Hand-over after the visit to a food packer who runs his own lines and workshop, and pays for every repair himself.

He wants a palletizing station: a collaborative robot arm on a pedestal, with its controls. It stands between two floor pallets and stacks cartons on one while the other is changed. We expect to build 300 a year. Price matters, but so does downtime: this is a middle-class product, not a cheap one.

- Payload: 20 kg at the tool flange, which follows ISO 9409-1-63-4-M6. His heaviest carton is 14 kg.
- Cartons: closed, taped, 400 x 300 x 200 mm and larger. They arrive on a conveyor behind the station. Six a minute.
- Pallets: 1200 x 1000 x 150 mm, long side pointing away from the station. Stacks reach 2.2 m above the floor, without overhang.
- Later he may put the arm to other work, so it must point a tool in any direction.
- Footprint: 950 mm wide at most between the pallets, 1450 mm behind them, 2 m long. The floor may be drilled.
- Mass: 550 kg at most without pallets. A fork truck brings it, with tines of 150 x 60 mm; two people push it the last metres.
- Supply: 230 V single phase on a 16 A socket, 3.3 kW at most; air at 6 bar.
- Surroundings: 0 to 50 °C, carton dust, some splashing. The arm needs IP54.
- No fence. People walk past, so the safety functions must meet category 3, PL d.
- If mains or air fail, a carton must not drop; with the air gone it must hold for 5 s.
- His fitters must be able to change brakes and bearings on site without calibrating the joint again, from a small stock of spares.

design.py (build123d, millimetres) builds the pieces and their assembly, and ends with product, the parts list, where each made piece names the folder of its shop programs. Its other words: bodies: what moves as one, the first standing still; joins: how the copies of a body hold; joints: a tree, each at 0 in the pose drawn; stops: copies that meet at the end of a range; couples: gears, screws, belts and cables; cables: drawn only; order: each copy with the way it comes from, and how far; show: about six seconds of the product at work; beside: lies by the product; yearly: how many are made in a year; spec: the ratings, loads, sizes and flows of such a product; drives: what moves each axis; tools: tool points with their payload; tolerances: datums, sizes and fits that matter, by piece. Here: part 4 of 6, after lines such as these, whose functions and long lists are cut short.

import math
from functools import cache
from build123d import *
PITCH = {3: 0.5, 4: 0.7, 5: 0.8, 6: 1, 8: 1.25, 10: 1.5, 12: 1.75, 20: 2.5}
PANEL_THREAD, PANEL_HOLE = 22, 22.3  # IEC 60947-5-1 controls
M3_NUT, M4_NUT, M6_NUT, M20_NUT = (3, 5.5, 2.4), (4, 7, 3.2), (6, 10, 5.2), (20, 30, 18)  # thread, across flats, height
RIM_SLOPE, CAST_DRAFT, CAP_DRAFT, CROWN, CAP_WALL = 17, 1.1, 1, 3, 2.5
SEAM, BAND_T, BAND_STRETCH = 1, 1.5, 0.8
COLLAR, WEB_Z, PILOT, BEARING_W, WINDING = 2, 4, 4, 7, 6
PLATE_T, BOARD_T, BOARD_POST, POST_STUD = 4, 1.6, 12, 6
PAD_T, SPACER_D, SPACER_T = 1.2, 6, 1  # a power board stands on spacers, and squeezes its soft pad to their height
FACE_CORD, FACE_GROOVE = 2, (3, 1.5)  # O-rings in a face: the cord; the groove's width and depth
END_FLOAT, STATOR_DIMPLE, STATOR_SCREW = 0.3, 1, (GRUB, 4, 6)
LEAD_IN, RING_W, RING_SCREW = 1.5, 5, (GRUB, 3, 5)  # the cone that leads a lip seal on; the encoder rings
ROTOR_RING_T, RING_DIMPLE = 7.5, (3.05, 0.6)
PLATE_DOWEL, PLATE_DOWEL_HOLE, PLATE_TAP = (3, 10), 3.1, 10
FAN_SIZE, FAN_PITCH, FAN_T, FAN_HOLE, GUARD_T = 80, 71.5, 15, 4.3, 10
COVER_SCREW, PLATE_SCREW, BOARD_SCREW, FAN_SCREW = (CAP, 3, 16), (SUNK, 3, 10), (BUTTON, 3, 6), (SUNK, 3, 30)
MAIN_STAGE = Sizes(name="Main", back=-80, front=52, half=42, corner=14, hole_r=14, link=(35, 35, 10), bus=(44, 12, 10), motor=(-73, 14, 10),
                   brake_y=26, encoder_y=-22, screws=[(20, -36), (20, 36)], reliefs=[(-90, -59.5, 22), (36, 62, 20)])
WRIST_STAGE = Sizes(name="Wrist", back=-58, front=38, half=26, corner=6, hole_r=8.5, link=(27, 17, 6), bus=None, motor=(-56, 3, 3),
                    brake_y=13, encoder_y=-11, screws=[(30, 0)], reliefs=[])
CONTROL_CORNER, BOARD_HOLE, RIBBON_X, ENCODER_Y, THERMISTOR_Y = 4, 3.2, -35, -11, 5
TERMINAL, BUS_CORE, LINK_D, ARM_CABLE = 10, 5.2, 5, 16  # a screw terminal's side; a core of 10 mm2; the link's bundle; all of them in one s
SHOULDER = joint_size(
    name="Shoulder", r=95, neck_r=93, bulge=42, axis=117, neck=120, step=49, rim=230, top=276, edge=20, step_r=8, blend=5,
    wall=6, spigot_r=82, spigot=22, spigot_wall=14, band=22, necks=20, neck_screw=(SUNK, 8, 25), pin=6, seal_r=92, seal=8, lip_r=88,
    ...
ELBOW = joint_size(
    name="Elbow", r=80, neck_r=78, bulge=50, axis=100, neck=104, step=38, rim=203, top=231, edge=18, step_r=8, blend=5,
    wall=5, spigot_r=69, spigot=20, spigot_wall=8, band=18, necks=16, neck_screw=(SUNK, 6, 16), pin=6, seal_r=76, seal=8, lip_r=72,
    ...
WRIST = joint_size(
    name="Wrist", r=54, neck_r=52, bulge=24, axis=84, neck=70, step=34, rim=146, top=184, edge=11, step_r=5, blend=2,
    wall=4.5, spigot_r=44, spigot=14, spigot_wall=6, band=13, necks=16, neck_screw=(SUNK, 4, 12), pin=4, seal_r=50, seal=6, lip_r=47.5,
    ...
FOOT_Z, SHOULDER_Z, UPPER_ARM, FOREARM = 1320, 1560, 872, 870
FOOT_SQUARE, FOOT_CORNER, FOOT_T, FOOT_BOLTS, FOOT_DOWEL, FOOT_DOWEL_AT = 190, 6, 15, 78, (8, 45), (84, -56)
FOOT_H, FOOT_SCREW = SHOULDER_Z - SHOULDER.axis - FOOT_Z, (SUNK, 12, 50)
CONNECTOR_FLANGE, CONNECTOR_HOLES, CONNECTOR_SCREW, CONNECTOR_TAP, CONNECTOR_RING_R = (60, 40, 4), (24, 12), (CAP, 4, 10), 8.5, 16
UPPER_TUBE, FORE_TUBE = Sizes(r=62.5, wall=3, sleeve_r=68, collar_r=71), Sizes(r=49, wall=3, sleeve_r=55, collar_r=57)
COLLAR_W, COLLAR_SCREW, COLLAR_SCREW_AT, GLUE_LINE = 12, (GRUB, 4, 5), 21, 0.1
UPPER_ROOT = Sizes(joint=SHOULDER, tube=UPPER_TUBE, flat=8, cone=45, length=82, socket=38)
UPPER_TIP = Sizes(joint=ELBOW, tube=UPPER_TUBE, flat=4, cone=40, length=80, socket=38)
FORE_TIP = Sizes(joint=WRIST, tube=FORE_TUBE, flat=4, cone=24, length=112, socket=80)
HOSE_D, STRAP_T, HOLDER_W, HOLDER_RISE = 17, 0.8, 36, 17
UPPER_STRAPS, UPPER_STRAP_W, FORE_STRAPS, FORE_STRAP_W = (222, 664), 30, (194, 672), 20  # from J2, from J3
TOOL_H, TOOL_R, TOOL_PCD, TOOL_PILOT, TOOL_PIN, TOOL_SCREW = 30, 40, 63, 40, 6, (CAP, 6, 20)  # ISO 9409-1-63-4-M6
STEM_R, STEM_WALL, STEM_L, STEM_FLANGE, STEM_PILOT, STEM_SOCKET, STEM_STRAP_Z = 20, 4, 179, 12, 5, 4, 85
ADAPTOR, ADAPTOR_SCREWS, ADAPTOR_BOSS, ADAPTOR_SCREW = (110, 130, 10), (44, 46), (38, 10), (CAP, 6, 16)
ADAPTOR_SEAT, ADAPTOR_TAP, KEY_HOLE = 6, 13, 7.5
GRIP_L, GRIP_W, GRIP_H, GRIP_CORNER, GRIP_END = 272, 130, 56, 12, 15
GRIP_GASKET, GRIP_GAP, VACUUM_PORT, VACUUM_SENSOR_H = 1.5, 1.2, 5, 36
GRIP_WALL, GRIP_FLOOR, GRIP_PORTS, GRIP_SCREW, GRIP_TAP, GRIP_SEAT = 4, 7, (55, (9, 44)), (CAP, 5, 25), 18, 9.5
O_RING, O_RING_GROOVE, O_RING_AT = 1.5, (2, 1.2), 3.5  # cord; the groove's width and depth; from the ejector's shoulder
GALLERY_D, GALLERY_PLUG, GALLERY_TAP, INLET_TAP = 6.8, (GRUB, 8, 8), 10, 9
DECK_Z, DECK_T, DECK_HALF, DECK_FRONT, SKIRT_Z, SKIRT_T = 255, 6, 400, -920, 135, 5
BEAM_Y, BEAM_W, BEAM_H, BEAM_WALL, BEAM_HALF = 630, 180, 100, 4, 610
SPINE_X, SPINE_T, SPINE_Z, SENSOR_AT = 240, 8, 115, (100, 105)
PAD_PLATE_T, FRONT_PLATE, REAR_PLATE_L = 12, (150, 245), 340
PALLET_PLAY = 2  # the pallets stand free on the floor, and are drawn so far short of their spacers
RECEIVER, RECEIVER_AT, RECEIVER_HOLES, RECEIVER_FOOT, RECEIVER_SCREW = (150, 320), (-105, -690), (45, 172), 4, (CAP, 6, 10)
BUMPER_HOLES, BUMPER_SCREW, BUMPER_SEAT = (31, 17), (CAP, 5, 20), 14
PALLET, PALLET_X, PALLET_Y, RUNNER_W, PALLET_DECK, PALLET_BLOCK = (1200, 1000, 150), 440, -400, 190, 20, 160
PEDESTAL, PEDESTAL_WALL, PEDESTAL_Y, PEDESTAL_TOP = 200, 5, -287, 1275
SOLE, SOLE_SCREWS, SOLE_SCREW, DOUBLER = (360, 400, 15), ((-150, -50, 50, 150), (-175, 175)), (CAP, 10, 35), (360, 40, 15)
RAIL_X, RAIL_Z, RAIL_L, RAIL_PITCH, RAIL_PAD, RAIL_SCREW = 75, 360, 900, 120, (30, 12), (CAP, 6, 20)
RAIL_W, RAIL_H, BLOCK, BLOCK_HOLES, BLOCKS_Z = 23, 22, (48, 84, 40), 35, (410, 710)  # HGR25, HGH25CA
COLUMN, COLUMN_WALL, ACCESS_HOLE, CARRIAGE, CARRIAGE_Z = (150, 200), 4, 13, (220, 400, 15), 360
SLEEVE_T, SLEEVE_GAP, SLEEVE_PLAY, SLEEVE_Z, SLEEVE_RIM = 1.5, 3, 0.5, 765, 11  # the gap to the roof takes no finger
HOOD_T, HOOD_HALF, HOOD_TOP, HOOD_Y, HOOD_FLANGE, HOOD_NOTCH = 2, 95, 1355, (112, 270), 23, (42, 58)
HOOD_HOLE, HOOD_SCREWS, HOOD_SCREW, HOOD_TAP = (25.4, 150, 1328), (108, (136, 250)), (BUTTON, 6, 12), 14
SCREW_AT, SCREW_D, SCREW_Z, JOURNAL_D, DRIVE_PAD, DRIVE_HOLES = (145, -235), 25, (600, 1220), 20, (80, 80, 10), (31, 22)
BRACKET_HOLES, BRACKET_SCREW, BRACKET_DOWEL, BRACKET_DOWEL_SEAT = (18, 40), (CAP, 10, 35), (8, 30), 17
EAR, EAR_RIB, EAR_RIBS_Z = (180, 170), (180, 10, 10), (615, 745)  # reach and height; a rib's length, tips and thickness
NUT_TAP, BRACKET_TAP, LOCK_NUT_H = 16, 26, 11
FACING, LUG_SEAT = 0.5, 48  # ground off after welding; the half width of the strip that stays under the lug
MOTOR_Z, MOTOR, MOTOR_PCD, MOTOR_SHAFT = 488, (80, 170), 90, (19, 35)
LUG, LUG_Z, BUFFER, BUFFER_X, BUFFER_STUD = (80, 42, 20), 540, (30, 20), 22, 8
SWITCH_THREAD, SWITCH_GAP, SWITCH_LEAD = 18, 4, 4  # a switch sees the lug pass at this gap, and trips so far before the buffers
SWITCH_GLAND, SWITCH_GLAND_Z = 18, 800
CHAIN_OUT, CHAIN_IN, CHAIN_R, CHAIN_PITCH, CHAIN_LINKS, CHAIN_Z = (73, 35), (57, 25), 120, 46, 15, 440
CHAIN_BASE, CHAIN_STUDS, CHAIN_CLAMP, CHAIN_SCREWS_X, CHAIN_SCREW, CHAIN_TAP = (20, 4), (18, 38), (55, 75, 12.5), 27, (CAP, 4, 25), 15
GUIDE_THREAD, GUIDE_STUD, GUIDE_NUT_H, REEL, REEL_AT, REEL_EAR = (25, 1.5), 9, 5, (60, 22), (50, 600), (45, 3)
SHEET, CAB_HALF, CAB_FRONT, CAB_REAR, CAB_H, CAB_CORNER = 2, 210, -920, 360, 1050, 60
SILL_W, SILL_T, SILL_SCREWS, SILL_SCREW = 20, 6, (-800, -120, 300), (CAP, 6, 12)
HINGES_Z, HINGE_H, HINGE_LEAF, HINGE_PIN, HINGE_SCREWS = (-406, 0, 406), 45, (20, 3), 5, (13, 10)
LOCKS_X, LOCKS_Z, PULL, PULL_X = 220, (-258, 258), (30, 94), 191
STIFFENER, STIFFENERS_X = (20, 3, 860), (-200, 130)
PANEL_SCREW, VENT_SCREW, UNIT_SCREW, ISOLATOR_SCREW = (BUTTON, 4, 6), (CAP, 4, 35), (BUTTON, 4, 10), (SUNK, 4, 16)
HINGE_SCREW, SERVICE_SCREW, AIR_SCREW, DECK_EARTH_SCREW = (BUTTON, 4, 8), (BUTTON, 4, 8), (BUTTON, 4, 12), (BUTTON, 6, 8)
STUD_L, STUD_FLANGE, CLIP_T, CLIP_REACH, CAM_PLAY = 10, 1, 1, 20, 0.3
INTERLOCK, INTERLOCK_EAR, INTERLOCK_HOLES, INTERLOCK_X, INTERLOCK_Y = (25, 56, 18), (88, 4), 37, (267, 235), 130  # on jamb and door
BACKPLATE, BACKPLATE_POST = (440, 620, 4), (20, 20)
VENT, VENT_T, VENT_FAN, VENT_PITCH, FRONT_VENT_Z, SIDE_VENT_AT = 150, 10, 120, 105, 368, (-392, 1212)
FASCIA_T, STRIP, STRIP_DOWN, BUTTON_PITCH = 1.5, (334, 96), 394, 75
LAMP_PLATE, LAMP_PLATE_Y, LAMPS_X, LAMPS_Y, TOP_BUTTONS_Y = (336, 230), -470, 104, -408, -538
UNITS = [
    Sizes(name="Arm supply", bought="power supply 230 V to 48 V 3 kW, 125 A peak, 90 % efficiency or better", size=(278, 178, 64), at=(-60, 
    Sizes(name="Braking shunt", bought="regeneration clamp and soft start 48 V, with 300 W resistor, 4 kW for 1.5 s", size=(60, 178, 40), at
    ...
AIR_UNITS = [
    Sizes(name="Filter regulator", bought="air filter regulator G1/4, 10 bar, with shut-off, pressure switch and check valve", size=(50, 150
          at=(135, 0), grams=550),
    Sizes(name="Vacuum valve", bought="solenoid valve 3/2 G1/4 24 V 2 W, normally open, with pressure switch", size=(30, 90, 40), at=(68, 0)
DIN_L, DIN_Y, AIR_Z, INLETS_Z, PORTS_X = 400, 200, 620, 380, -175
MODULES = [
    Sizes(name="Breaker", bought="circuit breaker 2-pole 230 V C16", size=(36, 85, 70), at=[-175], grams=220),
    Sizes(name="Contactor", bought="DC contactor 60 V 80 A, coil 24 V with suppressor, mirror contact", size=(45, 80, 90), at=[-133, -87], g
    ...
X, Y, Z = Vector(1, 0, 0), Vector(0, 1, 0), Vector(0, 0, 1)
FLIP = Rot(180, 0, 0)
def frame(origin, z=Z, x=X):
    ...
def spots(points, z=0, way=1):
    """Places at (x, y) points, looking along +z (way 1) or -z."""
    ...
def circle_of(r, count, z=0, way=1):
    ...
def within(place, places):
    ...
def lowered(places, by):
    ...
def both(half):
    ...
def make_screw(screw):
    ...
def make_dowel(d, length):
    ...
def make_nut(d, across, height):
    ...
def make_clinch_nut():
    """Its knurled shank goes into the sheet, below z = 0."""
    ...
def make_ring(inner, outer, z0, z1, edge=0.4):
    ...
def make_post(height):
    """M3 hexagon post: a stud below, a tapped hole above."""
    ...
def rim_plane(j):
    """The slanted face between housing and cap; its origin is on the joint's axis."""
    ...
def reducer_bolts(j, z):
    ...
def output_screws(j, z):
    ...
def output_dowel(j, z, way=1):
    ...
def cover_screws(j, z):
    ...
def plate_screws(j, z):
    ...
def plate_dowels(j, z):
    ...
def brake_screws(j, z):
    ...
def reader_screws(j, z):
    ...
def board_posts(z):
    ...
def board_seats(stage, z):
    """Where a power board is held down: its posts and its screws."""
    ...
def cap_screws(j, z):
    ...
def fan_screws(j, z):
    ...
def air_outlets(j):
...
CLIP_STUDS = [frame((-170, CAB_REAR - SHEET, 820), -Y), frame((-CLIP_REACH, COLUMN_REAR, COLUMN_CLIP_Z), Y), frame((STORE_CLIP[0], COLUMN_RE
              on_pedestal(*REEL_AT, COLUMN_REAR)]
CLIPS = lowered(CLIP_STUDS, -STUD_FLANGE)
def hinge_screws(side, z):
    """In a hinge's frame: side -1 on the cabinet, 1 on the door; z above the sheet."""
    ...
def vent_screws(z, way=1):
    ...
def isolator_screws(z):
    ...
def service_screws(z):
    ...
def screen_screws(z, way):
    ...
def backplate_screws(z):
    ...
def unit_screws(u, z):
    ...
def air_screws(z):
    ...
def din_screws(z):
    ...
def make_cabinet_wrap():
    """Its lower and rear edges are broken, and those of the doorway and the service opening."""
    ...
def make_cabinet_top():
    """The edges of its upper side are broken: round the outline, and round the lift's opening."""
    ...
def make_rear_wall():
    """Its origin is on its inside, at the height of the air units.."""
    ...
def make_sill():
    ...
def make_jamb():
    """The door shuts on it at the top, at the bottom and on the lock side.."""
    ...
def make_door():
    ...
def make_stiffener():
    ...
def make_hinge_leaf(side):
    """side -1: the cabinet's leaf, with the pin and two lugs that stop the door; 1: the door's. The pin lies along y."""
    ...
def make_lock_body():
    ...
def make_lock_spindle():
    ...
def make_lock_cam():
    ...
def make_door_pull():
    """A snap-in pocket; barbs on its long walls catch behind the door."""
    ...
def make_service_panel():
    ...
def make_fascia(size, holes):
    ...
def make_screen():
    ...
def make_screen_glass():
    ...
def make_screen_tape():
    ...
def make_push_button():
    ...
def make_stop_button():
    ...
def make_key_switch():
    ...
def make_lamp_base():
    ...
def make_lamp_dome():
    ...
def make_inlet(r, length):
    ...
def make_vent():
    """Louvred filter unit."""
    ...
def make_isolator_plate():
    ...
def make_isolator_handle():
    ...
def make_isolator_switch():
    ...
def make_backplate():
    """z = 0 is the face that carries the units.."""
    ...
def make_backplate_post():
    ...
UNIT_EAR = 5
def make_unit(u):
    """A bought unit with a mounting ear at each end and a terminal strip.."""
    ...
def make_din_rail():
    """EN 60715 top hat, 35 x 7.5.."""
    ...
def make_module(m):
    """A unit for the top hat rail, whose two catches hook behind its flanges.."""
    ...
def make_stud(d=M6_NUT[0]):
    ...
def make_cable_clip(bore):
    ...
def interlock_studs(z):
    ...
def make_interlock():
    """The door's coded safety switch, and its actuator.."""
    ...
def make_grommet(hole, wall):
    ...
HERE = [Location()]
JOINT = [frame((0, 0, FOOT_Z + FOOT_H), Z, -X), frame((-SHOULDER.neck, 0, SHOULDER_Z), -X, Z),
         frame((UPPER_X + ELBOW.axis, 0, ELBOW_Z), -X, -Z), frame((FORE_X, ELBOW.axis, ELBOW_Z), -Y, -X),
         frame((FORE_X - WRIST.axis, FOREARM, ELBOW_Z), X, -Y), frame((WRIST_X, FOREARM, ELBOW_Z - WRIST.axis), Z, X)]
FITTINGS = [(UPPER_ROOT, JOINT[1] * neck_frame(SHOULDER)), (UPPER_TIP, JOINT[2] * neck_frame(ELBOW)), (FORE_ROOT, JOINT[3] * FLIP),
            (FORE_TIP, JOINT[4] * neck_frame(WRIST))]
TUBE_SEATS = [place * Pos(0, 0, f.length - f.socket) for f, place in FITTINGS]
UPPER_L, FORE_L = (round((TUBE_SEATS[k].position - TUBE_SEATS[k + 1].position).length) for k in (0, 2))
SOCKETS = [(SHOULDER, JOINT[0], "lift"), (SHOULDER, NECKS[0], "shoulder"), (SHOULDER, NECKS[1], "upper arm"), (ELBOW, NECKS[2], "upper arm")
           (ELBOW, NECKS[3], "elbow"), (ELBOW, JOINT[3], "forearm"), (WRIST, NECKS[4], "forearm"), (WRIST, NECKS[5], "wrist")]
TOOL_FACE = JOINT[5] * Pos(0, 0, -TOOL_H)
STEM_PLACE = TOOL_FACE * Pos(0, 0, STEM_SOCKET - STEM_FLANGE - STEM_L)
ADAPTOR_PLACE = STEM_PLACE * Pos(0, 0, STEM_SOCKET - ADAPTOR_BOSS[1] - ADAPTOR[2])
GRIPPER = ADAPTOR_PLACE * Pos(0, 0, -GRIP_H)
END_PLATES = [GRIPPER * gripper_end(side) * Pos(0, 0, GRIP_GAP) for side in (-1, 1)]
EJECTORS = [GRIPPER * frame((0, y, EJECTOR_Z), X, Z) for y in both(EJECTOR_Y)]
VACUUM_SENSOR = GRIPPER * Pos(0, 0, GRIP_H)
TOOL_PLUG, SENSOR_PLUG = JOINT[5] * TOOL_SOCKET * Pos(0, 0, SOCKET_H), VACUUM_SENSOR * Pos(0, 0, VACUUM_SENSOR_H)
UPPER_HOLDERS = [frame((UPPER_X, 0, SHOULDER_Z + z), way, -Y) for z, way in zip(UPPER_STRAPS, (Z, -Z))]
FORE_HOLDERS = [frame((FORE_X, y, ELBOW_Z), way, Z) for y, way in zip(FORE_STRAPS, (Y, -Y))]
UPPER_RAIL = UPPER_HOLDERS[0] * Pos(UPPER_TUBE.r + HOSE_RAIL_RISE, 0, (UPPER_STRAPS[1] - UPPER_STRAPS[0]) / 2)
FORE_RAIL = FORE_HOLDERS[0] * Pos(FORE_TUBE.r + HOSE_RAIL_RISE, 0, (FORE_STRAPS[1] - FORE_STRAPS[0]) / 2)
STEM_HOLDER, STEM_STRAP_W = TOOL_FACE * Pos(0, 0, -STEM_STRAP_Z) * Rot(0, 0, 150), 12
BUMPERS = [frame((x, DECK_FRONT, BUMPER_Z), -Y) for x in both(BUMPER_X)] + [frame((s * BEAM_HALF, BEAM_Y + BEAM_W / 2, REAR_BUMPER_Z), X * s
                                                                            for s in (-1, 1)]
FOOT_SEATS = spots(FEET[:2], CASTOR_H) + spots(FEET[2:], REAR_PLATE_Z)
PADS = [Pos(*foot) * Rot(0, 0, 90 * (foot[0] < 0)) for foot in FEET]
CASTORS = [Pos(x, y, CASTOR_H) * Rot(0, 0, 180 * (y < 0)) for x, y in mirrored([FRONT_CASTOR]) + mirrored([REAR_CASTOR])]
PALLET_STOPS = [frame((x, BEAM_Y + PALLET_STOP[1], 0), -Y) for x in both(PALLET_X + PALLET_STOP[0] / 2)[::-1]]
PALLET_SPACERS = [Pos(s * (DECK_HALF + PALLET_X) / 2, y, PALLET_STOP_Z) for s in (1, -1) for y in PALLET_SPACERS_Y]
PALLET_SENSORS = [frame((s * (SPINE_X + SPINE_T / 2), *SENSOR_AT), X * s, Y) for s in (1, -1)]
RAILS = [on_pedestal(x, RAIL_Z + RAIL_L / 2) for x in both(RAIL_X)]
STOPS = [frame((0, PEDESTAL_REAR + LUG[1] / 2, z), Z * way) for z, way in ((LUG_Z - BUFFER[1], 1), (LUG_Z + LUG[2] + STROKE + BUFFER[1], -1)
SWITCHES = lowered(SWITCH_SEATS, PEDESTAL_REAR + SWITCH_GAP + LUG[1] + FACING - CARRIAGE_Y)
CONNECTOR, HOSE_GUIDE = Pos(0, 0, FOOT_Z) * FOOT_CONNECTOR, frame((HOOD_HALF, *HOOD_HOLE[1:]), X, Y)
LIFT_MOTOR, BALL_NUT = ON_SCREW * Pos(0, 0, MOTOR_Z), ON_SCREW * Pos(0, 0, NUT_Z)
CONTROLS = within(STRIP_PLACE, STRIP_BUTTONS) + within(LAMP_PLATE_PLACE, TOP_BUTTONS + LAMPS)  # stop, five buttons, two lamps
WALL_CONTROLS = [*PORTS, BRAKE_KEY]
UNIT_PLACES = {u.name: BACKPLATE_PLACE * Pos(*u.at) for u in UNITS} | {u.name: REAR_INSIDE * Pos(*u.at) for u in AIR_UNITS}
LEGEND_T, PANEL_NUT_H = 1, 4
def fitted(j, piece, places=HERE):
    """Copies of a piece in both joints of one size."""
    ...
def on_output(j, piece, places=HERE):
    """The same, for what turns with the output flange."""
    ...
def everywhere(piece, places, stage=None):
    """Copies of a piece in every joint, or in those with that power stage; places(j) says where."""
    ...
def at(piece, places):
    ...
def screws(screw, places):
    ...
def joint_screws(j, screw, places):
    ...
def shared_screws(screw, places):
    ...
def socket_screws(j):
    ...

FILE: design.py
def clocking_pins(j):
    return [place * clock_hole(j) * Pos(0, 0, -j.clock_pin[1] - 0.5) * make_dowel(*j.clock_pin) for size, place, _ in SOCKETS if size is j]


def modules(k):
    return at(make_module(MODULES[k]), [BACKPLATE_PLACE * Pos(x, DIN_Y) for x in MODULES[k].at])


if __name__ == "__main__":
    S, E, W = SHOULDER, ELBOW, WRIST
    assembly = Compound(children=[
        Pos(0, 0, DECK_UNDER) * make_deck(),  # Deck-1
        frame((0, SIDE_START, 0), -Y) * make_front_skirt(),  # Front skirt-1
        *at(make_side_skirt(), [frame((x, 0, 0), X, Y) for x in (INSIDE_SKIRT, -DECK_HALF)]),  # Side skirt
        *at(make_spine(), [frame((x - SPINE_T / 2, 0, 0), X, Y) for x in (SPINE_X, -SPINE_X)]),  # Spine
        *at(make_rib(INNER_RIB), [frame((0, y + SKIRT_T, 0), -Y) for y in RIBS_Y]),  # Inner rib
        *at(make_rib(OUTER_RIB), [frame((x, y + SKIRT_T, 0), -Y) for x in both(INSIDE_SKIRT - OUTER_RIB / 2) for y in RIBS_Y]),  # Outer rib
        *at(make_doubler(), [Pos(0, PEDESTAL_Y + y, DECK_UNDER - DOUBLER[2]) for y in SOLE_SCREWS[1]]),  # Doubler
        Pos(0, BEAM_Y + BEAM_W / 2, DECK_UNDER - BEAM_H / 2) * make_rear_beam(),  # Rear beam-1
        *at(make_beam_cap(), [frame((s * (BEAM_HALF - SKIRT_T), BEAM_Y + BEAM_W / 2, 0), X * s, Y * s) for s in (1, -1)]),  # Beam cap
        *at(make_front_foot_plate(), [Pos(0, 0, SKIRT_Z - PAD_PLATE_T / 2) * Rot(0, a, 0) for a in (0, 180)]),  # Front foot plate
        *at(make_rear_foot_plate(), [Pos(0, 0, REAR_PLATE_Z + PAD_PLATE_T / 2) * Rot(0, a, 0) for a in (0, 180)]),  # Rear foot plate
        *at(make_pallet_stop(), PALLET_STOPS),  # Pallet stop
        *at(make_pallet_spacer(), PALLET_SPACERS),  # Pallet spacer
        *at(make_bumper(), BUMPERS),  # Bumper block
        *screws(BUMPER_SCREW, [b * p for b in BUMPERS for p in bumper_screws(BUMPER_SEAT)]),  # Bumper screw
        *at(make_levelling_foot(), PADS[:2]),  # Levelling foot
        *at(make_levelling_foot(anchored=True), PADS[2:]),  # Anchor foot
        *at(make_foot_sole(), PADS),  # Foot sole
        *at(make_nut(*M20_NUT), lowered(FOOT_SEATS, M20_NUT[2])),  # Foot nut
        *at(make_nut(*M20_NUT), lowered(FOOT_SEATS, -PAD_PLATE_T)),  # Foot weld nut
        *at(make_castor_stem(), CASTORS),  # Castor stem
        *at(make_castor_fork(), CASTORS),  # Castor fork
        *at(make_castor_wheel(), [c * CASTOR_AXLE for c in CASTORS]),  # Castor wheel
        *at(make_ring(6.5, 20, 0, REAR_PLATE_Z - CASTOR_H), CASTORS[2:]),  # Castor spacer
        *at(make_barrel_sensor(18, 50), lowered(PALLET_SENSORS, -20)),  # Pallet sensor
        *at(make_nut(18, 24, 4), PALLET_SENSORS),  # Pallet sensor nut
        Pos(*SENSOR_GLAND, DECK_UNDER) * make_grommet(18, DECK_T),  # Deck grommet-1
        *screws(DECK_EARTH_SCREW, spots([DECK_EARTH], DECK_Z)),  # Deck earth screw
        ON_DECK * make_receiver(),  # Air receiver-1

        *screws(RECEIVER_SCREW, receiver_screws(DECK_Z + RECEIVER_FOOT)),  # Receiver screw
        *at(make_pallet(), [Pos(x, PALLET_Y, 0) for x in (PALLET_X + PALLET_PLAY, -PALLET_X - PALLET_PLAY - PALLET[0])]),  # Pallet

        Pos(0, PEDESTAL_Y, DECK_Z) * make_sole(),  # Pedestal sole-1
        PEDESTAL_PLACE * make_pedestal(),  # Pedestal-1
        *screws(SOLE_SCREW, sole_screws(SOLE_TOP)),  # Sole screw
        *at(make_rail_pad(), RAILS),  # Rail pad
        *at(make_drive_pad(), [frame((DRIVE_FACE, SCREW_AT[1], z), X, Y) for z in BEARING_UNITS_Z]),  # Drive pad
        *at(make_stop_block(True), STOPS),  # Stop bracket
        *at(make_buffer(), [s * p for s in STOPS for p in buffer_seats()]),  # Buffer
        *at(make_barrel_sensor(SWITCH_THREAD, 50), SWITCHES),  # Limit switch
        *at(make_nut(SWITCH_THREAD, 24, 4), SWITCH_SEATS),  # Limit switch nut
        SWITCH_GLAND_SEAT * Pos(0, 0, -PEDESTAL_WALL) * make_grommet(SWITCH_GLAND, PEDESTAL_WALL),  # Pedestal grommet-1
        *at(make_rail(), RAILS),  # Profile rail
        *screws(RAIL_SCREW, [r * p for r in RAILS for p in rail_screws(RAIL_H - 9)]),  # Rail screw
        *at(make_rail_block(), [on_pedestal(x, z) for x in both(RAIL_X) for z in BLOCKS_Z]),  # Rail block
        CARRIAGE_PLACE * make_carriage(),  # Lift plate-1
        *screws(BLOCK_SCREW, carriage_screws(CARRIAGE_Y + CARRIAGE[2])),  # Block screw
        COLUMN_PLACE * make_column(),  # Column-1
        *at(make_ear_rib(), [Pos(COLUMN[0] / 2, CARRIAGE_Y + CARRIAGE[2], z) for z in EAR_RIBS_Z]),  # Ear rib
        Pos(0, CARRIAGE_Y - FACING - LUG[1] / 2, LUG_Z + LUG[2]) * make_stop_block(False),  # Stop lug-1
        Pos(0, 0, HEAD_Z) * make_column_head(),  # Column head-1
        *at(make_sleeve_half(), [Pos(0, SLEEVE_Y, SLEEVE_Z) * Rot(0, 0, a) for a in (0, 180)]),  # Sleeve half
        Pos(0, 0, HEAD_TOP) * make_sleeve_lid(),  # Sleeve lid-1
        Pos(0, 0, HOOD_Z) * make_cable_hood(),  # Cable hood-1
        HOSE_GUIDE * make_hose_guide(),  # Hose guide-1
        HOSE_GUIDE * Pos(0, 0, -HOOD_T - GUIDE_NUT_H) * make_nut(GUIDE_THREAD[0], 30, GUIDE_NUT_H),  # Hose guide nut-1
        *screws(HOOD_SCREW, hood_screws(HOOD_Z + HOOD_T)),  # Hood screw
        ON_SCREW * make_bearing_unit(BEARING_UNITS_Z[0], FIXED_BEARING, True),  # Fixed bearing unit-1
        ON_SCREW * make_ring(JOURNAL_D / 2 - 0.005, JOURNAL_D / 2 + 5, *FIXED_BEARING),  # Fixed bearing inner ring-1
        ON_SCREW * make_bearing_unit(BEARING_UNITS_Z[1], FREE_BEARING, False),  # Support bearing unit-1
        ON_SCREW * make_ring(JOURNAL_D / 2 - 0.005, JOURNAL_D / 2 + 5, *FREE_BEARING),  # Support bearing inner ring-1
        *screws(DRIVE_SCREW, [p for z in BEARING_UNITS_Z for p in drive_screws(12, z)]),  # Bearing unit screw
        ON_SCREW * make_ball_screw(),  # Ball screw-1
        ON_SCREW * Pos(0, 0, LOCK_NUT_Z) * make_nut(JOURNAL_D, 26, LOCK_NUT_H),  # Bearing lock nut-1
        BALL_NUT * make_ball_nut(),  # Ball nut-1
        BALL_NUT * make_nut_bracket(),  # Nut bracket-1
        *screws(NUT_SCREW, within(BALL_NUT, nut_screws(-10))),  # Ball nut screw
        *screws(BRACKET_SCREW, bracket_screws(CARRIAGE_Y + CARRIAGE[2])),  # Nut bracket screw
        *at(make_dowel(*BRACKET_DOWEL), bracket_dowels(CARRIAGE_Y + CARRIAGE[2] - BRACKET_DOWEL[1])),  # Nut bracket dowel
        ON_SCREW * make_coupling(),  # Coupling-1
        LIFT_MOTOR * make_lift_motor(),  # Lift motor-1
        LIFT_MOTOR * make_lift_motor_shaft(),  # Lift motor shaft-1
        *screws(MOTOR_SCREW, within(LIFT_MOTOR, circle_of(MOTOR_PCD / 2, 4, -8, -1))),  # Lift motor screw

        ON_DECK * make_cabinet_wrap(),  # Cabinet wrap-1
        ON_DECK * make_cabinet_top(),  # Cabinet top-1
        REAR_INSIDE * make_rear_wall(),  # Rear wall-1
        ON_DECK * make_sill(),  # Sill-1
        *screws(SILL_SCREW, sill_screws(DECK_UNDER, -1)),  # Sill screw
        DOOR_PLACE * make_jamb(),  # Door jamb-1
        DOOR_PLACE * make_door(),  # Door-1
        *at(make_stiffener(), [DOOR_PLACE * frame((x, 0, -SHEET), Y, X) for x in STIFFENERS_X]),  # Door stiffener
        *at(make_hinge_leaf(-1), HINGES),  # Hinge frame leaf
        *at(make_hinge_leaf(1), HINGES),  # Hinge door leaf
        *screws(HINGE_SCREW, [h * p for side in (-1, 1) for h in HINGES for p in hinge_screws(side, HINGE_LEAF[1])]),  # Hinge screw
        *at(make_clinch_nut(), [h * p * FLIP for side in (-1, 1) for h in HINGES for p in hinge_screws(side, -SHEET)]),  # Hinge nut
        *at(make_lock_body(), LOCKS),  # Lock body
        *at(make_lock_spindle(), LOCKS),  # Lock spindle
        *at(make_nut(19, 24, 4), lowered(LOCKS, SHEET + 4)),  # Lock nut
        *at(make_lock_cam(), LOCKS),  # Lock cam
        *screws(PANEL_SCREW, [lock * frame((0, 0, -18), -Z) for lock in LOCKS]),  # Lock cam screw
        DOOR_PLACE * Pos(PULL_X, 0, 0) * make_door_pull(),  # Door pull-1
        SERVICE_PLACE * make_service_panel(),  # Service panel-1
        *screws(SERVICE_SCREW, within(SERVICE_PLACE, service_screws(SHEET))),  # Service panel screw
        *at(make_clinch_nut(), [SERVICE_PLACE * p * FLIP for p in service_screws(-SHEET)]),  # Service panel nut
        *at(make_stud(), STUDS[:3]),  # Earth stud
        *at(make_nut(*M6_NUT), lowered(STUDS[:3], -STUD_FLANGE)),  # Earth nut
        *at(make_stud(), CLIP_STUDS),  # Clip stud
        *at(make_cable_clip(ARM_CABLE), CLIPS[:2]),  # Cable clip
        CLIPS[2] * make_cable_clip(HOSE_D),  # Hose clip-1
        CLIPS[3] * make_hose_reel(),  # Hose reel-1
        *at(make_nut(*M6_NUT), lowered(CLIPS[:3], -CLIP_T) + lowered(CLIPS[3:], -REEL_EAR[1])),  # Clip nut
        frame((0, CAB_REAR - SHEET, 0), Z, -X) * make_trough(),  # Chain trough-1
        *at(make_stud(), [end * p for end in CHAIN_ENDS for p in chain_studs(0)]),  # Chain stud
        CHAIN_ENDS[1] * make_energy_chain(),  # Energy chain-1
        CHAIN_ENDS[0] * make_chain_end(),  # Chain end-1
        *at(make_nut(*M6_NUT), [end * p for end in CHAIN_ENDS for p in chain_studs(CHAIN_BASE[1])]),  # Chain nut
        *at(make_chain_clamp(), CHAIN_ENDS),  # Chain clamp
        *screws(CHAIN_SCREW, [end * p for end in CHAIN_ENDS for p in chain_screws(CHAIN_AXIS + CHAIN_CLAMP[2])]),  # Chain clamp screw
        *at(make_stud(M4_NUT[0]), [place * p for place in INTERLOCKS for p in interlock_studs(0)]),  # Door switch stud
        INTERLOCKS[0] * make_interlock(),  # Door switch-1
        INTERLOCKS[1] * make_interlock(),  # Door switch actuator-1
        *at(make_nut(*M4_NUT), [place * p for place in INTERLOCKS for p in interlock_studs(INTERLOCK_EAR[1])]),  # Door switch nut
        *at(make_vent(), VENTS),  # Vent
        *at(make_fan(VENT_FAN, 28, VENT_PITCH, 4.5), lowered(VENTS, SHEET)),  # Cabinet fan
        *screws(VENT_SCREW, [v * p for v in VENTS for p in vent_screws(-SHEET - 28, -1)]),  # Vent screw
        ISOLATOR_PLACE * make_isolator_plate(),  # Isolator plate-1
        ISOLATOR_PLACE * make_isolator_handle(),  # Isolator handle-1
        ISOLATOR_PLACE * make_isolator_switch(),  # Isolator switch-1
        *screws(ISOLATOR_SCREW, within(ISOLATOR_PLACE, isolator_screws(6))),  # Isolator screw
        SCREEN_PLACE * make_screen(),  # Touch screen-1
        SCREEN_PLACE * make_screen_tape(),  # Screen tape-1
        SCREEN_PLACE * make_screen_glass(),  # Screen glass-1
        *screws(PANEL_SCREW, within(SCREEN_PLACE, screen_screws(-SHEET, -1))),  # Screen screw
        STRIP_PLACE * make_fascia(STRIP, STRIP_BUTTONS),  # Button plate-1
        LAMP_PLATE_PLACE * make_fascia(LAMP_PLATE, LAMPS + TOP_BUTTONS),  # Lamp plate-1
        CONTROLS[0] * make_ring(PANEL_HOLE / 2, 30, 0, LEGEND_T, 0.1),  # Stop legend-1
        CONTROLS[0] * Pos(0, 0, LEGEND_T) * make_stop_button(),  # Emergency stop button-1
        *at(make_push_button(), CONTROLS[1:6]),  # Push button
        *at(make_lamp_base(), CONTROLS[6:]),  # Lamp base
        *at(make_lamp_dome(), lowered(CONTROLS[6:], -24)),  # Lamp dome
        PORTS[0] * make_inlet(14, 30),  # Mains inlet-1
        PORTS[1] * make_inlet(7, 24),  # Air inlet-1
        PORTS[2] * make_inlet(12, 14),  # Network socket-1
        PORTS[3] * make_inlet(9, 18),  # Conveyor socket-1
        PORTS[4] * make_inlet(9, 18),  # Scanner socket-1
        BRAKE_KEY * make_key_switch(),  # Brake release switch-1
        *at(make_nut(PANEL_THREAD, 27, PANEL_NUT_H), lowered(CONTROLS, FASCIA_T + SHEET + PANEL_NUT_H) + lowered(WALL_CONTROLS, SHEET + PANEL_NUT_H)),  # Panel nut
        *at(make_backplate_post(), within(BACKPLATE_PLACE, backplate_screws(-BACKPLATE[2]))),  # Backplate post
        BACKPLATE_PLACE * make_backplate(),  # Backplate-1
        *screws(HOOD_SCREW, within(BACKPLATE_PLACE, backplate_screws(0))),  # Backplate screw
        UNIT_PLACES["Arm supply"] * make_unit(UNITS[0]),  # Arm supply-1
        UNIT_PLACES["Braking shunt"] * make_unit(UNITS[1]),  # Braking shunt-1
        UNIT_PLACES["Robot controller"] * make_unit(UNITS[2]),  # Robot controller-1
        UNIT_PLACES["Lift drive"] * make_unit(UNITS[3]),  # Lift drive-1
        UNIT_PLACES["Mains filter"] * make_unit(UNITS[4]),  # Mains filter-1
        UNIT_PLACES["Arm fuse"] * make_unit(UNITS[5]),  # Arm fuse-1
        UNIT_PLACES["Filter regulator"] * make_unit(AIR_UNITS[0]),  # Filter regulator-1
        UNIT_PLACES["Vacuum valve"] * make_unit(AIR_UNITS[1]),  # Vacuum valve-1
        *screws(UNIT_SCREW, [UNIT_PLACES[u.name] * p for u in UNITS for p in unit_screws(u, UNIT_EAR)]),  # Unit screw
        *screws(AIR_SCREW, [REAR_INSIDE * p * FLIP for p in air_screws(-SHEET)]),  # Air unit screw
        *at(make_nut(*M4_NUT), within(REAR_INSIDE, air_screws(UNIT_EAR))),  # Air unit nut
        BACKPLATE_PLACE * Pos(0, DIN_Y) * make_din_rail(),  # Top hat rail-1
        *screws(PANEL_SCREW, within(BACKPLATE_PLACE, din_screws(1))),  # Top hat rail screw
        *screws(PANEL_SCREW, [BACKPLATE_PLACE * EARTH_SCREW_AT]),  # Earth screw
        *modules(0),  # Breaker
        *modules(1),  # Contactor
        *modules(2),  # Logic supply
        *modules(3),  # Safety controller
        *modules(4),  # Signal module
        *modules(5),  # Terminal block
        *modules(6),  # Line fuse

        Pos(0, 0, HEAD_TOP) * make_arm_plate(),  # Arm plate-1
        *at(make_dowel(*FOOT_DOWEL), foot_dowels(FOOT_Z + FOOT_T - 2 - FOOT_DOWEL[1])),  # Foot dowel
        Pos(0, 0, FOOT_Z) * make_arm_foot(),  # Arm foot-1
        *screws(FOOT_SCREW, foot_screws(FOOT_Z + FOOT_T)),  # Foot screw
        CONNECTOR * make_foot_connector(),  # Foot connector-1
        CONNECTOR * make_face_ring(CONNECTOR_RING_R),  # Connector O-ring-1
        *screws(CONNECTOR_SCREW, within(CONNECTOR, connector_screws(CONNECTOR_FLANGE[2]))),  # Connector screw
        CONNECTOR * CONNECTOR_MOUTH * make_arm_plug(),  # Arm plug-1

        *fitted(S, make_housing(S)),  # Shoulder housing
        *fitted(S, make_cap(S)),  # Shoulder cap
        *fitted(S, make_gasket(S), [rim_plane(S).location]),  # Shoulder cap gasket
        *joint_screws(S, S.cap_screw, cap_screws(S, S.plate + PLATE_T + CAP_WALL)),  # Shoulder cap screw
        *on_output(S, make_output_flange(S)),  # Shoulder output flange
        *joint_screws(S, S.out_screw, output_screws(S, WEB_Z)),  # Shoulder output screw
        *on_output(S, make_dowel(S.dowel, 2 * S.dowel_seat), output_dowel(S, S.face - S.dowel_seat + 1)),  # Shoulder output dowel
        *fitted(S, make_lip_seal(S.spigot_r, S.seal_r, SEAM + COLLAR, S.seal)),  # Shoulder output seal
        *fitted(S, make_cable_tube(S)),  # Shoulder cable tube
        *on_output(S, make_output_inner_ring(S)),  # Shoulder output bearing inner ring
        *fitted(S, make_output_outer_ring(S)),  # Shoulder output bearing outer ring
        *fitted(S, make_circular_spline(S)),  # Shoulder circular spline
        *fitted(S, make_flexspline(S)),  # Shoulder flexspline
        *fitted(S, make_wave_generator(S)),  # Shoulder wave generator
        *joint_screws(S, S.bolt, reducer_bolts(S, S.rollers[0])),  # Shoulder reducer screw
        *fitted(S, make_motor_carrier(S)),  # Shoulder motor carrier
        *fitted(S, make_face_ring(S.groove_r, S.back)),  # Shoulder reducer O-ring
        *fitted(S, make_shaft_seal(S)),  # Shoulder shaft seal
        *fitted(S, make_inner_seal(S)),  # Shoulder inner seal
        *fitted(S, make_stator(S)),  # Shoulder stator
        *fitted(S, make_rotor(S)),  # Shoulder rotor
        *fitted(S, make_rotor_shaft(S)),  # Shoulder rotor shaft
        *fitted(S, make_key(S), keyseats(S)[0]),  # Shoulder key
        *fitted(S, make_bearing_inner(S), rotor_bearings(S)),  # Shoulder rotor bearing inner ring
        *fitted(S, make_bearing_outer(S), rotor_bearings(S)),  # Shoulder rotor bearing outer ring
        *fitted(S, make_bearing_shim(S)),  # Shoulder bearing shim
        *fitted(S, make_wave_spring(S)),  # Shoulder wave washer
        *fitted(S, make_motor_cover(S)),  # Shoulder motor cover
        *fitted(S, make_brake(S)),  # Shoulder brake
        *fitted(S, make_brake_disc(S)),  # Shoulder brake disc
        *fitted(S, make_brake_hub(S)),  # Shoulder brake hub
        *joint_screws(S, S.brake_screw, brake_screws(S, S.brake + S.brake_h)),  # Shoulder brake screw
        *fitted(S, make_rotor_ring(S)),  # Shoulder rotor encoder ring
        *fitted(S, make_output_ring(S)),  # Shoulder output encoder ring
        *fitted(S, make_reader(S)),  # Shoulder encoder reader
        *fitted(S, make_board_plate(S)),  # Shoulder board plate
        *fitted(S, make_tail_bush(S)),  # Shoulder tail bush
        *socket_screws(S),  # Shoulder neck screw
        *clocking_pins(S),  # Shoulder clocking pin

        *fitted(E, make_housing(E)),  # Elbow housing
        *fitted(E, make_cap(E)),  # Elbow cap
        *fitted(E, make_gasket(E), [rim_plane(E).location]),  # Elbow cap gasket
        *joint_screws(E, E.cap_screw, cap_screws(E, E.plate + PLATE_T + CAP_WALL)),  # Elbow cap screw
        *on_output(E, make_output_flange(E)),  # Elbow output flange
        *joint_screws(E, E.out_screw, output_screws(E, WEB_Z)),  # Elbow output screw
        *on_output(E, make_dowel(E.dowel, 2 * E.dowel_seat), output_dowel(E, E.face - E.dowel_seat + 1)),  # Elbow output dowel
        *fitted(E, make_lip_seal(E.spigot_r, E.seal_r, SEAM + COLLAR, E.seal)),  # Elbow output seal
        *fitted(E, make_cable_tube(E)),  # Elbow cable tube
        *on_output(E, make_output_inner_ring(E)),  # Elbow output bearing inner ring
        *fitted(E, make_output_outer_ring(E)),  # Elbow output bearing outer ring
        *fitted(E, make_circular_spline(E)),  # Elbow circular spline
        *fitted(E, make_flexspline(E)),  # Elbow flexspline
        *fitted(E, make_wave_generator(E)),  # Elbow wave generator
        *joint_screws(E, E.bolt, reducer_bolts(E, E.rollers[0])),  # Elbow reducer screw
        *fitted(E, make_motor_carrier(E)),  # Elbow motor carrier
        *fitted(E, make_face_ring(E.groove_r, E.back)),  # Elbow reducer O-ring
        *fitted(E, make_shaft_seal(E)),  # Elbow shaft seal
        *fitted(E, make_inner_seal(E)),  # Elbow inner seal
        *fitted(E, make_stator(E)),  # Elbow stator
        *fitted(E, make_rotor(E)),  # Elbow rotor
        *fitted(E, make_rotor_shaft(E)),  # Elbow rotor shaft
        *fitted(E, make_key(E), keyseats(E)[0]),  # Elbow key
        *fitted(E, make_bearing_inner(E), rotor_bearings(E)),  # Elbow rotor bearing inner ring
        *fitted(E, make_bearing_outer(E), rotor_bearings(E)),  # Elbow rotor bearing outer ring
        *fitted(E, make_bearing_shim(E)),  # Elbow bearing shim
        *fitted(E, make_wave_spring(E)),  # Elbow wave washer
        *fitted(E, make_motor_cover(E)),  # Elbow motor cover
        *fitted(E, make_brake(E)),  # Elbow brake
        *fitted(E, make_brake_disc(E)),  # Elbow brake disc
        *fitted(E, make_brake_hub(E)),  # Elbow brake hub
        *joint_screws(E, E.brake_screw, brake_screws(E, E.brake + E.brake_h)),  # Elbow brake screw
        *fitted(E, make_rotor_ring(E)),  # Elbow rotor encoder ring
        *fitted(E, make_output_ring(E)),  # Elbow output encoder ring
        *fitted(E, make_reader(E)),  # Elbow encoder reader
        *fitted(E, make_board_plate(E)),  # Elbow board plate
        *fitted(E, make_tail_bush(E)),  # Elbow tail bush
        *socket_screws(E),  # Elbow neck screw
        *clocking_pins(E),  # Elbow clocking pin

        *fitted(W, make_housing(W)),  # Wrist housing
        *fitted(W, make_cap(W)),  # Wrist cap
        *fitted(W, make_gasket(W), [rim_plane(W).location]),  # Wrist cap gasket
        *joint_screws(W, W.cap_screw, cap_screws(W, W.plate + PLATE_T + CAP_WALL)),  # Wrist cap screw
        *on_output(W, make_output_flange(W))[:1],  # Wrist output flange
        *joint_screws(W, W.out_screw, output_screws(W, WEB_Z)),  # Wrist output screw
        *on_output(W, make_dowel(W.dowel, 2 * W.dowel_seat), output_dowel(W, W.face - W.dowel_seat + 1)),  # Wrist output dowel
        *fitted(W, make_lip_seal(W.spigot_r, W.seal_r, SEAM + COLLAR, W.seal)),  # Wrist output seal
        *fitted(W, make_cable_tube(W)),  # Wrist cable tube
        *on_output(W, make_output_inner_ring(W)),  # Wrist output bearing inner ring
        *fitted(W, make_output_outer_ring(W)),  # Wrist output bearing outer ring
        *fitted(W, make_circular_spline(W)),  # Wrist circular spline
        *fitted(W, make_flexspline(W)),  # Wrist flexspline
        *fitted(W, make_wave_generator(W)),  # Wrist wave generator
        *joint_screws(W, W.bolt, reducer_bolts(W, W.rollers[0])),  # Wrist reducer screw
        *fitted(W, make_motor_carrier(W)),  # Wrist motor carrier
        *fitted(W, make_face_ring(W.groove_r, W.back)),  # Wrist reducer O-ring
        *fitted(W, make_shaft_seal(W)),  # Wrist shaft seal
        *fitted(W, make_inner_seal(W)),  # Wrist inner seal
        *fitted(W, make_stator(W)),  # Wrist stator
        *fitted(W, make_rotor(W)),  # Wrist rotor
        *fitted(W, make_rotor_shaft(W)),  # Wrist rotor shaft
        *fitted(W, make_key(W), keyseats(W)[0]),  # Wrist key
        *fitted(W, make_bearing_inner(W), rotor_bearings(W)),  # Wrist rotor bearing inner ring
        *fitted(W, make_bearing_outer(W), rotor_bearings(W)),  # Wrist rotor bearing outer ring
        *fitted(W, make_bearing_shim(W)),  # Wrist bearing shim
        *fitted(W, make_wave_spring(W)),  # Wrist wave washer
        *fitted(W, make_motor_cover(W)),  # Wrist motor cover
        *fitted(W, make_brake(W)),  # Wrist brake
        *fitted(W, make_brake_disc(W)),  # Wrist brake disc
        *fitted(W, make_brake_hub(W)),  # Wrist brake hub
        *joint_screws(W, W.brake_screw, brake_screws(W, W.brake + W.brake_h)),  # Wrist brake screw
        *fitted(W, make_rotor_ring(W)),  # Wrist rotor encoder ring
        *fitted(W, make_output_ring(W)),  # Wrist output encoder ring
        *fitted(W, make_reader(W)),  # Wrist encoder reader
        *fitted(W, make_board_plate(W)),  # Wrist board plate
        *fitted(W, make_tail_bush(W)),  # Wrist tail bush
        *socket_screws(W),  # Wrist neck screw
        *clocking_pins(W),  # Wrist clocking pin
        JOINT[5] * make_tool_flange(),  # Tool flange-1
        JOINT[5] * TOOL_SOCKET * make_tool_socket(),  # Tool socket-1

        *shared_screws(STATOR_SCREW, lambda j: [stator_screw(j, j.stator_r - STATOR_DIMPLE + STATOR_SCREW[2])]),  # Stator screw
        *shared_screws(COVER_SCREW, lambda j: cover_screws(j, j.brake)),  # Motor cover screw
        *shared_screws(RING_SCREW, lambda j: [ring_screw(j, j.tail_r - RING_DIMPLE[1] + RING_SCREW[2])]),  # Encoder ring screw
        *shared_screws(RING_SCREW, lambda j: [rotor_ring_screw(j, j.hub_r - RING_DIMPLE[1] + RING_SCREW[2])]),  # Rotor ring screw
        *everywhere(make_dowel(*PLATE_DOWEL), lambda j: plate_dowels(j, j.plate + PLATE_T - PLATE_DOWEL[1])),  # Plate dowel
        *shared_screws(PLATE_SCREW, lambda j: plate_screws(j, j.plate + PLATE_T)),  # Plate screw
        *shared_screws(PLATE_SCREW, lambda j: reader_screws(j, j.plate + PLATE_T)),  # Reader screw

        *everywhere(make_cable_bush(S), cable_bushes, MAIN_STAGE),  # Main cable bush
        *everywhere(make_cable_bush(W), cable_bushes, WRIST_STAGE),  # Wrist cable bush
        *everywhere(make_thermal_pad(MAIN_STAGE), lambda j: [Pos(0, 0, j.power - SPACER_T)], MAIN_STAGE),  # Main thermal pad
        *everywhere(make_power_board(MAIN_STAGE), lambda j: [Pos(0, 0, j.power)], MAIN_STAGE),  # Main power board
        *everywhere(make_screw(BOARD_SCREW), lambda j: spots(j.stage.screws, j.power + BOARD_T), MAIN_STAGE),  # Main board screw
        *everywhere(make_thermal_pad(WRIST_STAGE), lambda j: [Pos(0, 0, j.power - SPACER_T)], WRIST_STAGE),  # Wrist thermal pad
        *everywhere(make_power_board(WRIST_STAGE), lambda j: [Pos(0, 0, j.power)], WRIST_STAGE),  # Wrist power board
        *everywhere(make_screw(BOARD_SCREW), lambda j: spots(j.stage.screws, j.power + BOARD_T), WRIST_STAGE),  # Wrist board screw
        *everywhere(make_ring(BOARD_HOLE / 2, SPACER_D / 2, -SPACER_T, 0, 0.1), lambda j: board_seats(j.stage, j.power)),  # Board spacer
        *everywhere(make_post(BOARD_POST), lambda j: board_posts(j.power + BOARD_T)),  # Board post
        *everywhere(make_control_board(), lambda j: [Pos(0, 0, j.control)]),  # Control board
        *shared_screws(BOARD_SCREW, lambda j: board_posts(j.control + BOARD_T)),  # Control board screw
        *fitted(S, make_fan(FAN_SIZE, FAN_T, FAN_PITCH, FAN_HOLE), [Pos(-S.bulge / 2, 0, S.top - CAP_WALL)]),  # Cap fan
        *fitted(S, make_fan_guard(), [Pos(-S.bulge / 2, 0, S.top)]),  # Fan guard
        *joint_screws(S, FAN_SCREW, fan_screws(S, S.top + GUARD_T)),  # Fan screw
        *fitted(S, make_nut(*M3_NUT), fan_screws(S, S.top - CAP_WALL - FAN_T - M3_NUT[2])),  # Fan nut
        *fitted(S, make_air_outlet(S), air_outlets(S)),  # Air outlet
        *at(make_band(S), [place for _, place, _ in SOCKETS[:3]]),  # Shoulder band
        *at(make_band(E), [place for _, place, _ in SOCKETS[3:5]]),  # Elbow band
        SOCKETS[5][1] * make_band(E),  # Forearm band-1
        *at(make_band(W), [place for _, place, _ in SOCKETS[6:]]),  # Wrist band

        FITTINGS[0][1] * make_link_fitting(UPPER_ROOT),  # Upper arm root fitting-1
        TUBE_SEATS[0] * make_link_tube(UPPER_TUBE, UPPER_L),  # Upper arm tube-1
        FITTINGS[1][1] * make_link_fitting(UPPER_TIP),  # Upper arm tip fitting-1
        FITTINGS[2][1] * make_forearm_socket(),  # Forearm root fitting-1
        TUBE_SEATS[2] * make_link_tube(FORE_TUBE, FORE_L),  # Forearm tube-1
        FITTINGS[3][1] * make_link_fitting(FORE_TIP),  # Forearm tip fitting-1
        *screws(COLLAR_SCREW, [place * p for f, place in FITTINGS for p in collar_screws(f, f.tube.r + COLLAR_SCREW[2])]),  # Collar screw
        *at(make_strap(UPPER_TUBE.r, UPPER_STRAP_W), UPPER_HOLDERS),  # Upper arm strap
        *at(make_hose_holder(UPPER_TUBE.r, UPPER_STRAP_W), UPPER_HOLDERS),  # Upper arm hose holder
        UPPER_RAIL * make_hose_rail(UPPER_STRAPS, UPPER_STRAP_W),  # Upper arm hose rail-1
        *at(make_strap(FORE_TUBE.r, FORE_STRAP_W), FORE_HOLDERS),  # Forearm strap
        *at(make_hose_holder(FORE_TUBE.r, FORE_STRAP_W), FORE_HOLDERS),  # Forearm hose holder
        FORE_RAIL * make_hose_rail(FORE_STRAPS, FORE_STRAP_W),  # Forearm hose rail-1
        STEM_HOLDER * make_strap(STEM_R, STEM_STRAP_W),  # Stem strap-1
        STEM_HOLDER * make_hose_holder(STEM_R, STEM_STRAP_W, railed=False),  # Stem hose holder-1

        TOOL_FACE * Pos(TOOL_PCD / 2, 0, -8) * make_dowel(TOOL_PIN, 16),  # Tool dowel-1
        TOOL_FACE * make_stem_flange(),  # Stem flange-1
        *screws(TOOL_SCREW, within(TOOL_FACE, tool_screws(-STEM_FLANGE))),  # Tool screw
        STEM_PLACE * make_stem(),  # Stem-1
        ADAPTOR_PLACE * make_adaptor(),  # Gripper adaptor-1
        *screws(ADAPTOR_SCREW, within(ADAPTOR_PLACE, adaptor_screws(ADAPTOR_SEAT))),  # Adaptor screw
        GRIPPER * make_gripper_body(),  # Gripper body-1
        *at(make_gripper_gasket(), lowered(END_PLATES, GRIP_GAP)),  # Gripper gasket
        END_PLATES[0] * make_end_plate(True),  # Gripper inlet plate-1
        END_PLATES[1] * make_end_plate(False),  # Gripper exhaust plate-1
        *screws(GRIP_SCREW, [e * p for e in END_PLATES for p in gripper_ports(GRIP_SEAT)]),  # End plate screw
        *screws(GALLERY_PLUG, [END_PLATES[0] * GALLERY]),  # Gallery plug
        END_PLATES[0] * GRIP_INLET * make_hose_nipple(),  # Hose nipple-1
        *at(make_ejector(), EJECTORS),  # Ejector
        *at(make_o_ring(), [e * Pos(0, 0, z) for e in EJECTORS for z in both(GRIP_L / 2 + O_RING_AT)]),  # Ejector O-ring
        VACUUM_SENSOR * make_vacuum_sensor(),  # Vacuum sensor-1
        TOOL_PLUG * make_tool_plug(),  # Tool plug-1
        SENSOR_PLUG * make_sensor_plug(),  # Sensor plug-1
        *at(make_cup(), within(GRIPPER, cups())),  # Suction cup
    ])


# ================================================================ the product: pieces
PEARL, BLUE, WHITE, COAL, BLACK = "#cdd3dc paint", "#2d5aa3 plastic", "#e3eaf0 paint", "#2e3033 paint", "#1e1f21 paint"
ALU, STEEL, SHEET_STEEL = "aluminium 6061-T6", "mild steel S235", "steel DC01"
NOTHING = Location()


def made(name, material, finish, folder=None, **more):
    return {name: {"folder": folder or name.lower().replace(" ", "_"), "material": material, "finish": finish, **more}}


def bought(name, what, finish, material=None, grams=None, threads=None, **more):
    extra = {"material": material, "grams": grams, "threads": threads}
    return {name: {"bought": what, "finish": finish, **{key: value for key, value in extra.items() if value}, **more}}


def fastener(name, screw, finish="blackened steel"):
    return bought(name, f"{screw[0]} M{screw[1]}x{screw[2]}", finish)


def thread(places, d, depth, male=False, pitch=None):
    """Threads that run from each place down its -z."""
    return [{"male": male, "d": d, "pitch": pitch or PITCH[d], "from": p.position, "to": (p * Pos(0, 0, -depth)).position} for p in places]


def post_threads(height):
    return thread(HERE, 3, POST_STUD, True) + thread([Pos(0, 0, height)], 3, 8)


def joint_pieces(j):
    n, gear = j.name, j.grams["gear"]
    unit = f"hollow strain wave reducer, size {j.gear}, ratio {j.ratio}, with a crossed roller bearing for {j.tilt} N m of tilt"
    motor, brake = f"frameless servo motor {j.motor}, with thermistor", f"spring-applied brake 48 V, {j.holds} N m, with splined hub"
    bearing = "BEARING 6804" if j is WRIST else f"ball bearing {j.bearing}-2RS, {2 * j.shaft_r:g} x {2 * j.bearing_r:g} x {BEARING_W}"
    return (made(f"{n} housing", "aluminium A356", PEARL) | made(f"{n} cap", "PC-ABS", BLUE) | made(f"{n} cap gasket", "foam", "#c4cbd6 plastic")
            | made(f"{n} output flange", ALU, "aluminium") | made(f"{n} cable tube", "alloy steel 42CrMo4", "steel")
            | made(f"{n} motor carrier", ALU, "aluminium") | made(f"{n} bearing shim", "spring steel", "steel")
            | made(f"{n} rotor shaft", "alloy steel 42CrMo4", "steel") | made(f"{n} motor cover", ALU, "aluminium")
            | made(f"{n} board plate", "aluminium 5052-H32", "aluminium") | made(f"{n} band", "rubber EPDM", "#cdd3dc plastic")
            | fastener(f"{n} cap screw", j.cap_screw) | fastener(f"{n} output screw", j.out_screw) | fastener(f"{n} reducer screw", j.bolt)
            | fastener(f"{n} brake screw", j.brake_screw) | fastener(f"{n} neck screw", j.neck_screw)
            | bought(f"{n} output dowel", f"ISO2338 {j.dowel}x{2 * j.dowel_seat}", "steel")
            | bought(f"{n} clocking pin", "ISO2338 {}x{}".format(*j.clock_pin), "steel")
            | bought(f"{n} inner seal", f"rotary lip seal {2 * j.tube_r} x {2 * j.inner_seal[0]:g} x {j.inner_seal[1]}", "black rubber", "rubber FKM")
            | bought(f"{n} output seal", f"rotary lip seal {2 * j.spigot_r} x {2 * j.seal_r} x {j.seal}, to order", "black rubber", "rubber NBR")
            | bought(f"{n} shaft seal", f"rotary lip seal {2 * j.shaft_r:g} x {2 * j.bearing_r:g} x {j.shaft_seal}", "black rubber", "rubber FKM")
            | bought(f"{n} reducer O-ring", f"O-ring {2 * j.groove_r - FACE_CORD:g} x {FACE_CORD}", "black rubber", "rubber FKM")
            | bought(f"{n} output bearing inner ring", unit, "steel", "steel", round(0.24 * gear), thread(output_screws(j, j.face), j.out_screw[1], j.race - 2))
            | bought(f"{n} output bearing outer ring", unit, "steel", "steel", round(0.42 * gear))
            | bought(f"{n} circular spline", unit, "steel", "steel", round(0.18 * gear))
            | bought(f"{n} flexspline", unit, "steel", "steel", round(0.05 * gear))
            | bought(f"{n} wave generator", unit, "steel", "steel", round(0.11 * gear))
            | bought(f"{n} stator", motor, "copper", "steel", j.grams["stator"])
            | bought(f"{n} rotor", motor, "blackened steel", "steel", j.grams["rotor"])
            | bought(f"{n} key", f"parallel key DIN 6885 A {j.key} x {j.key} x {keyseats(j)[1]}", "steel", "steel")
            | bought(f"{n} rotor bearing inner ring", bearing, "steel") | bought(f"{n} rotor bearing outer ring", bearing, "steel")
            | bought(f"{n} wave washer", f"wave spring washer for a {2 * j.bearing_r - 2:g} bore, free height 3.5", "steel", "spring steel", 3)
            | bought(f"{n} brake", brake, "zinc steel", "steel", round(0.85 * j.grams["brake"]))
            | bought(f"{n} brake disc", brake, "#5a4a3a plastic", "steel", round(0.07 * j.grams["brake"]))
            | bought(f"{n} brake hub", brake, "steel", "steel", round(0.08 * j.grams["brake"]))
            | bought(f"{n} rotor encoder ring", f"absolute magnetic encoder ring, bore {2 * j.hub_r:g}", "#3a3a3a plastic", "steel", round(j.hub_r),
                     thread([rotor_ring_screw(j, j.hub_r + ROTOR_RING_T)], RING_SCREW[1], ROTOR_RING_T))
            | bought(f"{n} output encoder ring", f"absolute magnetic encoder ring, bore {2 * j.tail_r:g}", "#3a3a3a plastic", "steel", round(j.hub_r),
                     thread([ring_screw(j, j.hub_r + 3)], RING_SCREW[1], j.hub_r + 3 - j.tail_r))
            | bought(f"{n} encoder reader", f"dual absolute encoder reader {2 * j.reader_r:g}, 20 bit, 5 V, two independent RS-485 channels", "#1f5c34 plastic",
                     "PBT-GF30", round(j.reader_r), thread(reader_screws(j, j.plate), 3, 7.5))
            | bought(f"{n} tail bush", f"plain bush {2 * j.tail_r:g} x {2 * j.tail_r + 3:g} x {PLATE_T}", "#d8c878 plastic", "acetal (POM)"))


def panel_control(name, what, finish, grams):
    return bought(name, what, finish, "PA6-GF30", grams, thread(HERE, PANEL_THREAD, 16, True, 1))


def thin_nut(name, d, height):
    return bought(name, f"lock nut M{d} x 1", "zinc steel", "brass", threads=thread([Pos(0, 0, height)], d, height, pitch=1))


CASTOR, RAIL_SET, BALL_SCREW = "swivel castor 90 mm, M12 stem, 200 kg", "profile rail HGR25 with carriage blocks HGH25CA", "ball screw SFU2505, 25 x 5"
FIXED_UNIT, FREE_UNIT = "ball screw fixed bearing unit 20 with 80 mm motor flange", "ball screw support bearing unit 20"
SERVO = "servo motor 230 V 750 W, 2.4 N m, 7.2 N m peak, with absolute encoder and brake 3.2 N m, IP65"
HINGE, LOCK = "cabinet hinge 40 x 45, stop at 120", "quarter-turn lock 19 mm, with detent"
EJECTOR = "multi-stage vacuum ejector cartridge with O-rings, 6 bar, 130 L/min, -75 kPa"
ARM_CONNECTOR = "keyed hybrid connector, angled, with flange and O-ring: two poles 60 V 100 A, earth and five signal poles, IP67"
CHAIN = f"energy chain {CHAIN_IN[1]} x {CHAIN_IN[0]}, R{CHAIN_R}, {CHAIN_LINKS} links, with end brackets and brass inserts"
CHAIN_THREADS = thread(chain_screws(CHAIN_AXIS), CHAIN_SCREW[1], CHAIN_TAP)
HMI, LAMP = "touch panel 12.1 inch 24 V 12 W, with brass inserts", "dome signal lamp 50 mm 24 V 2 W"
pieces = {}
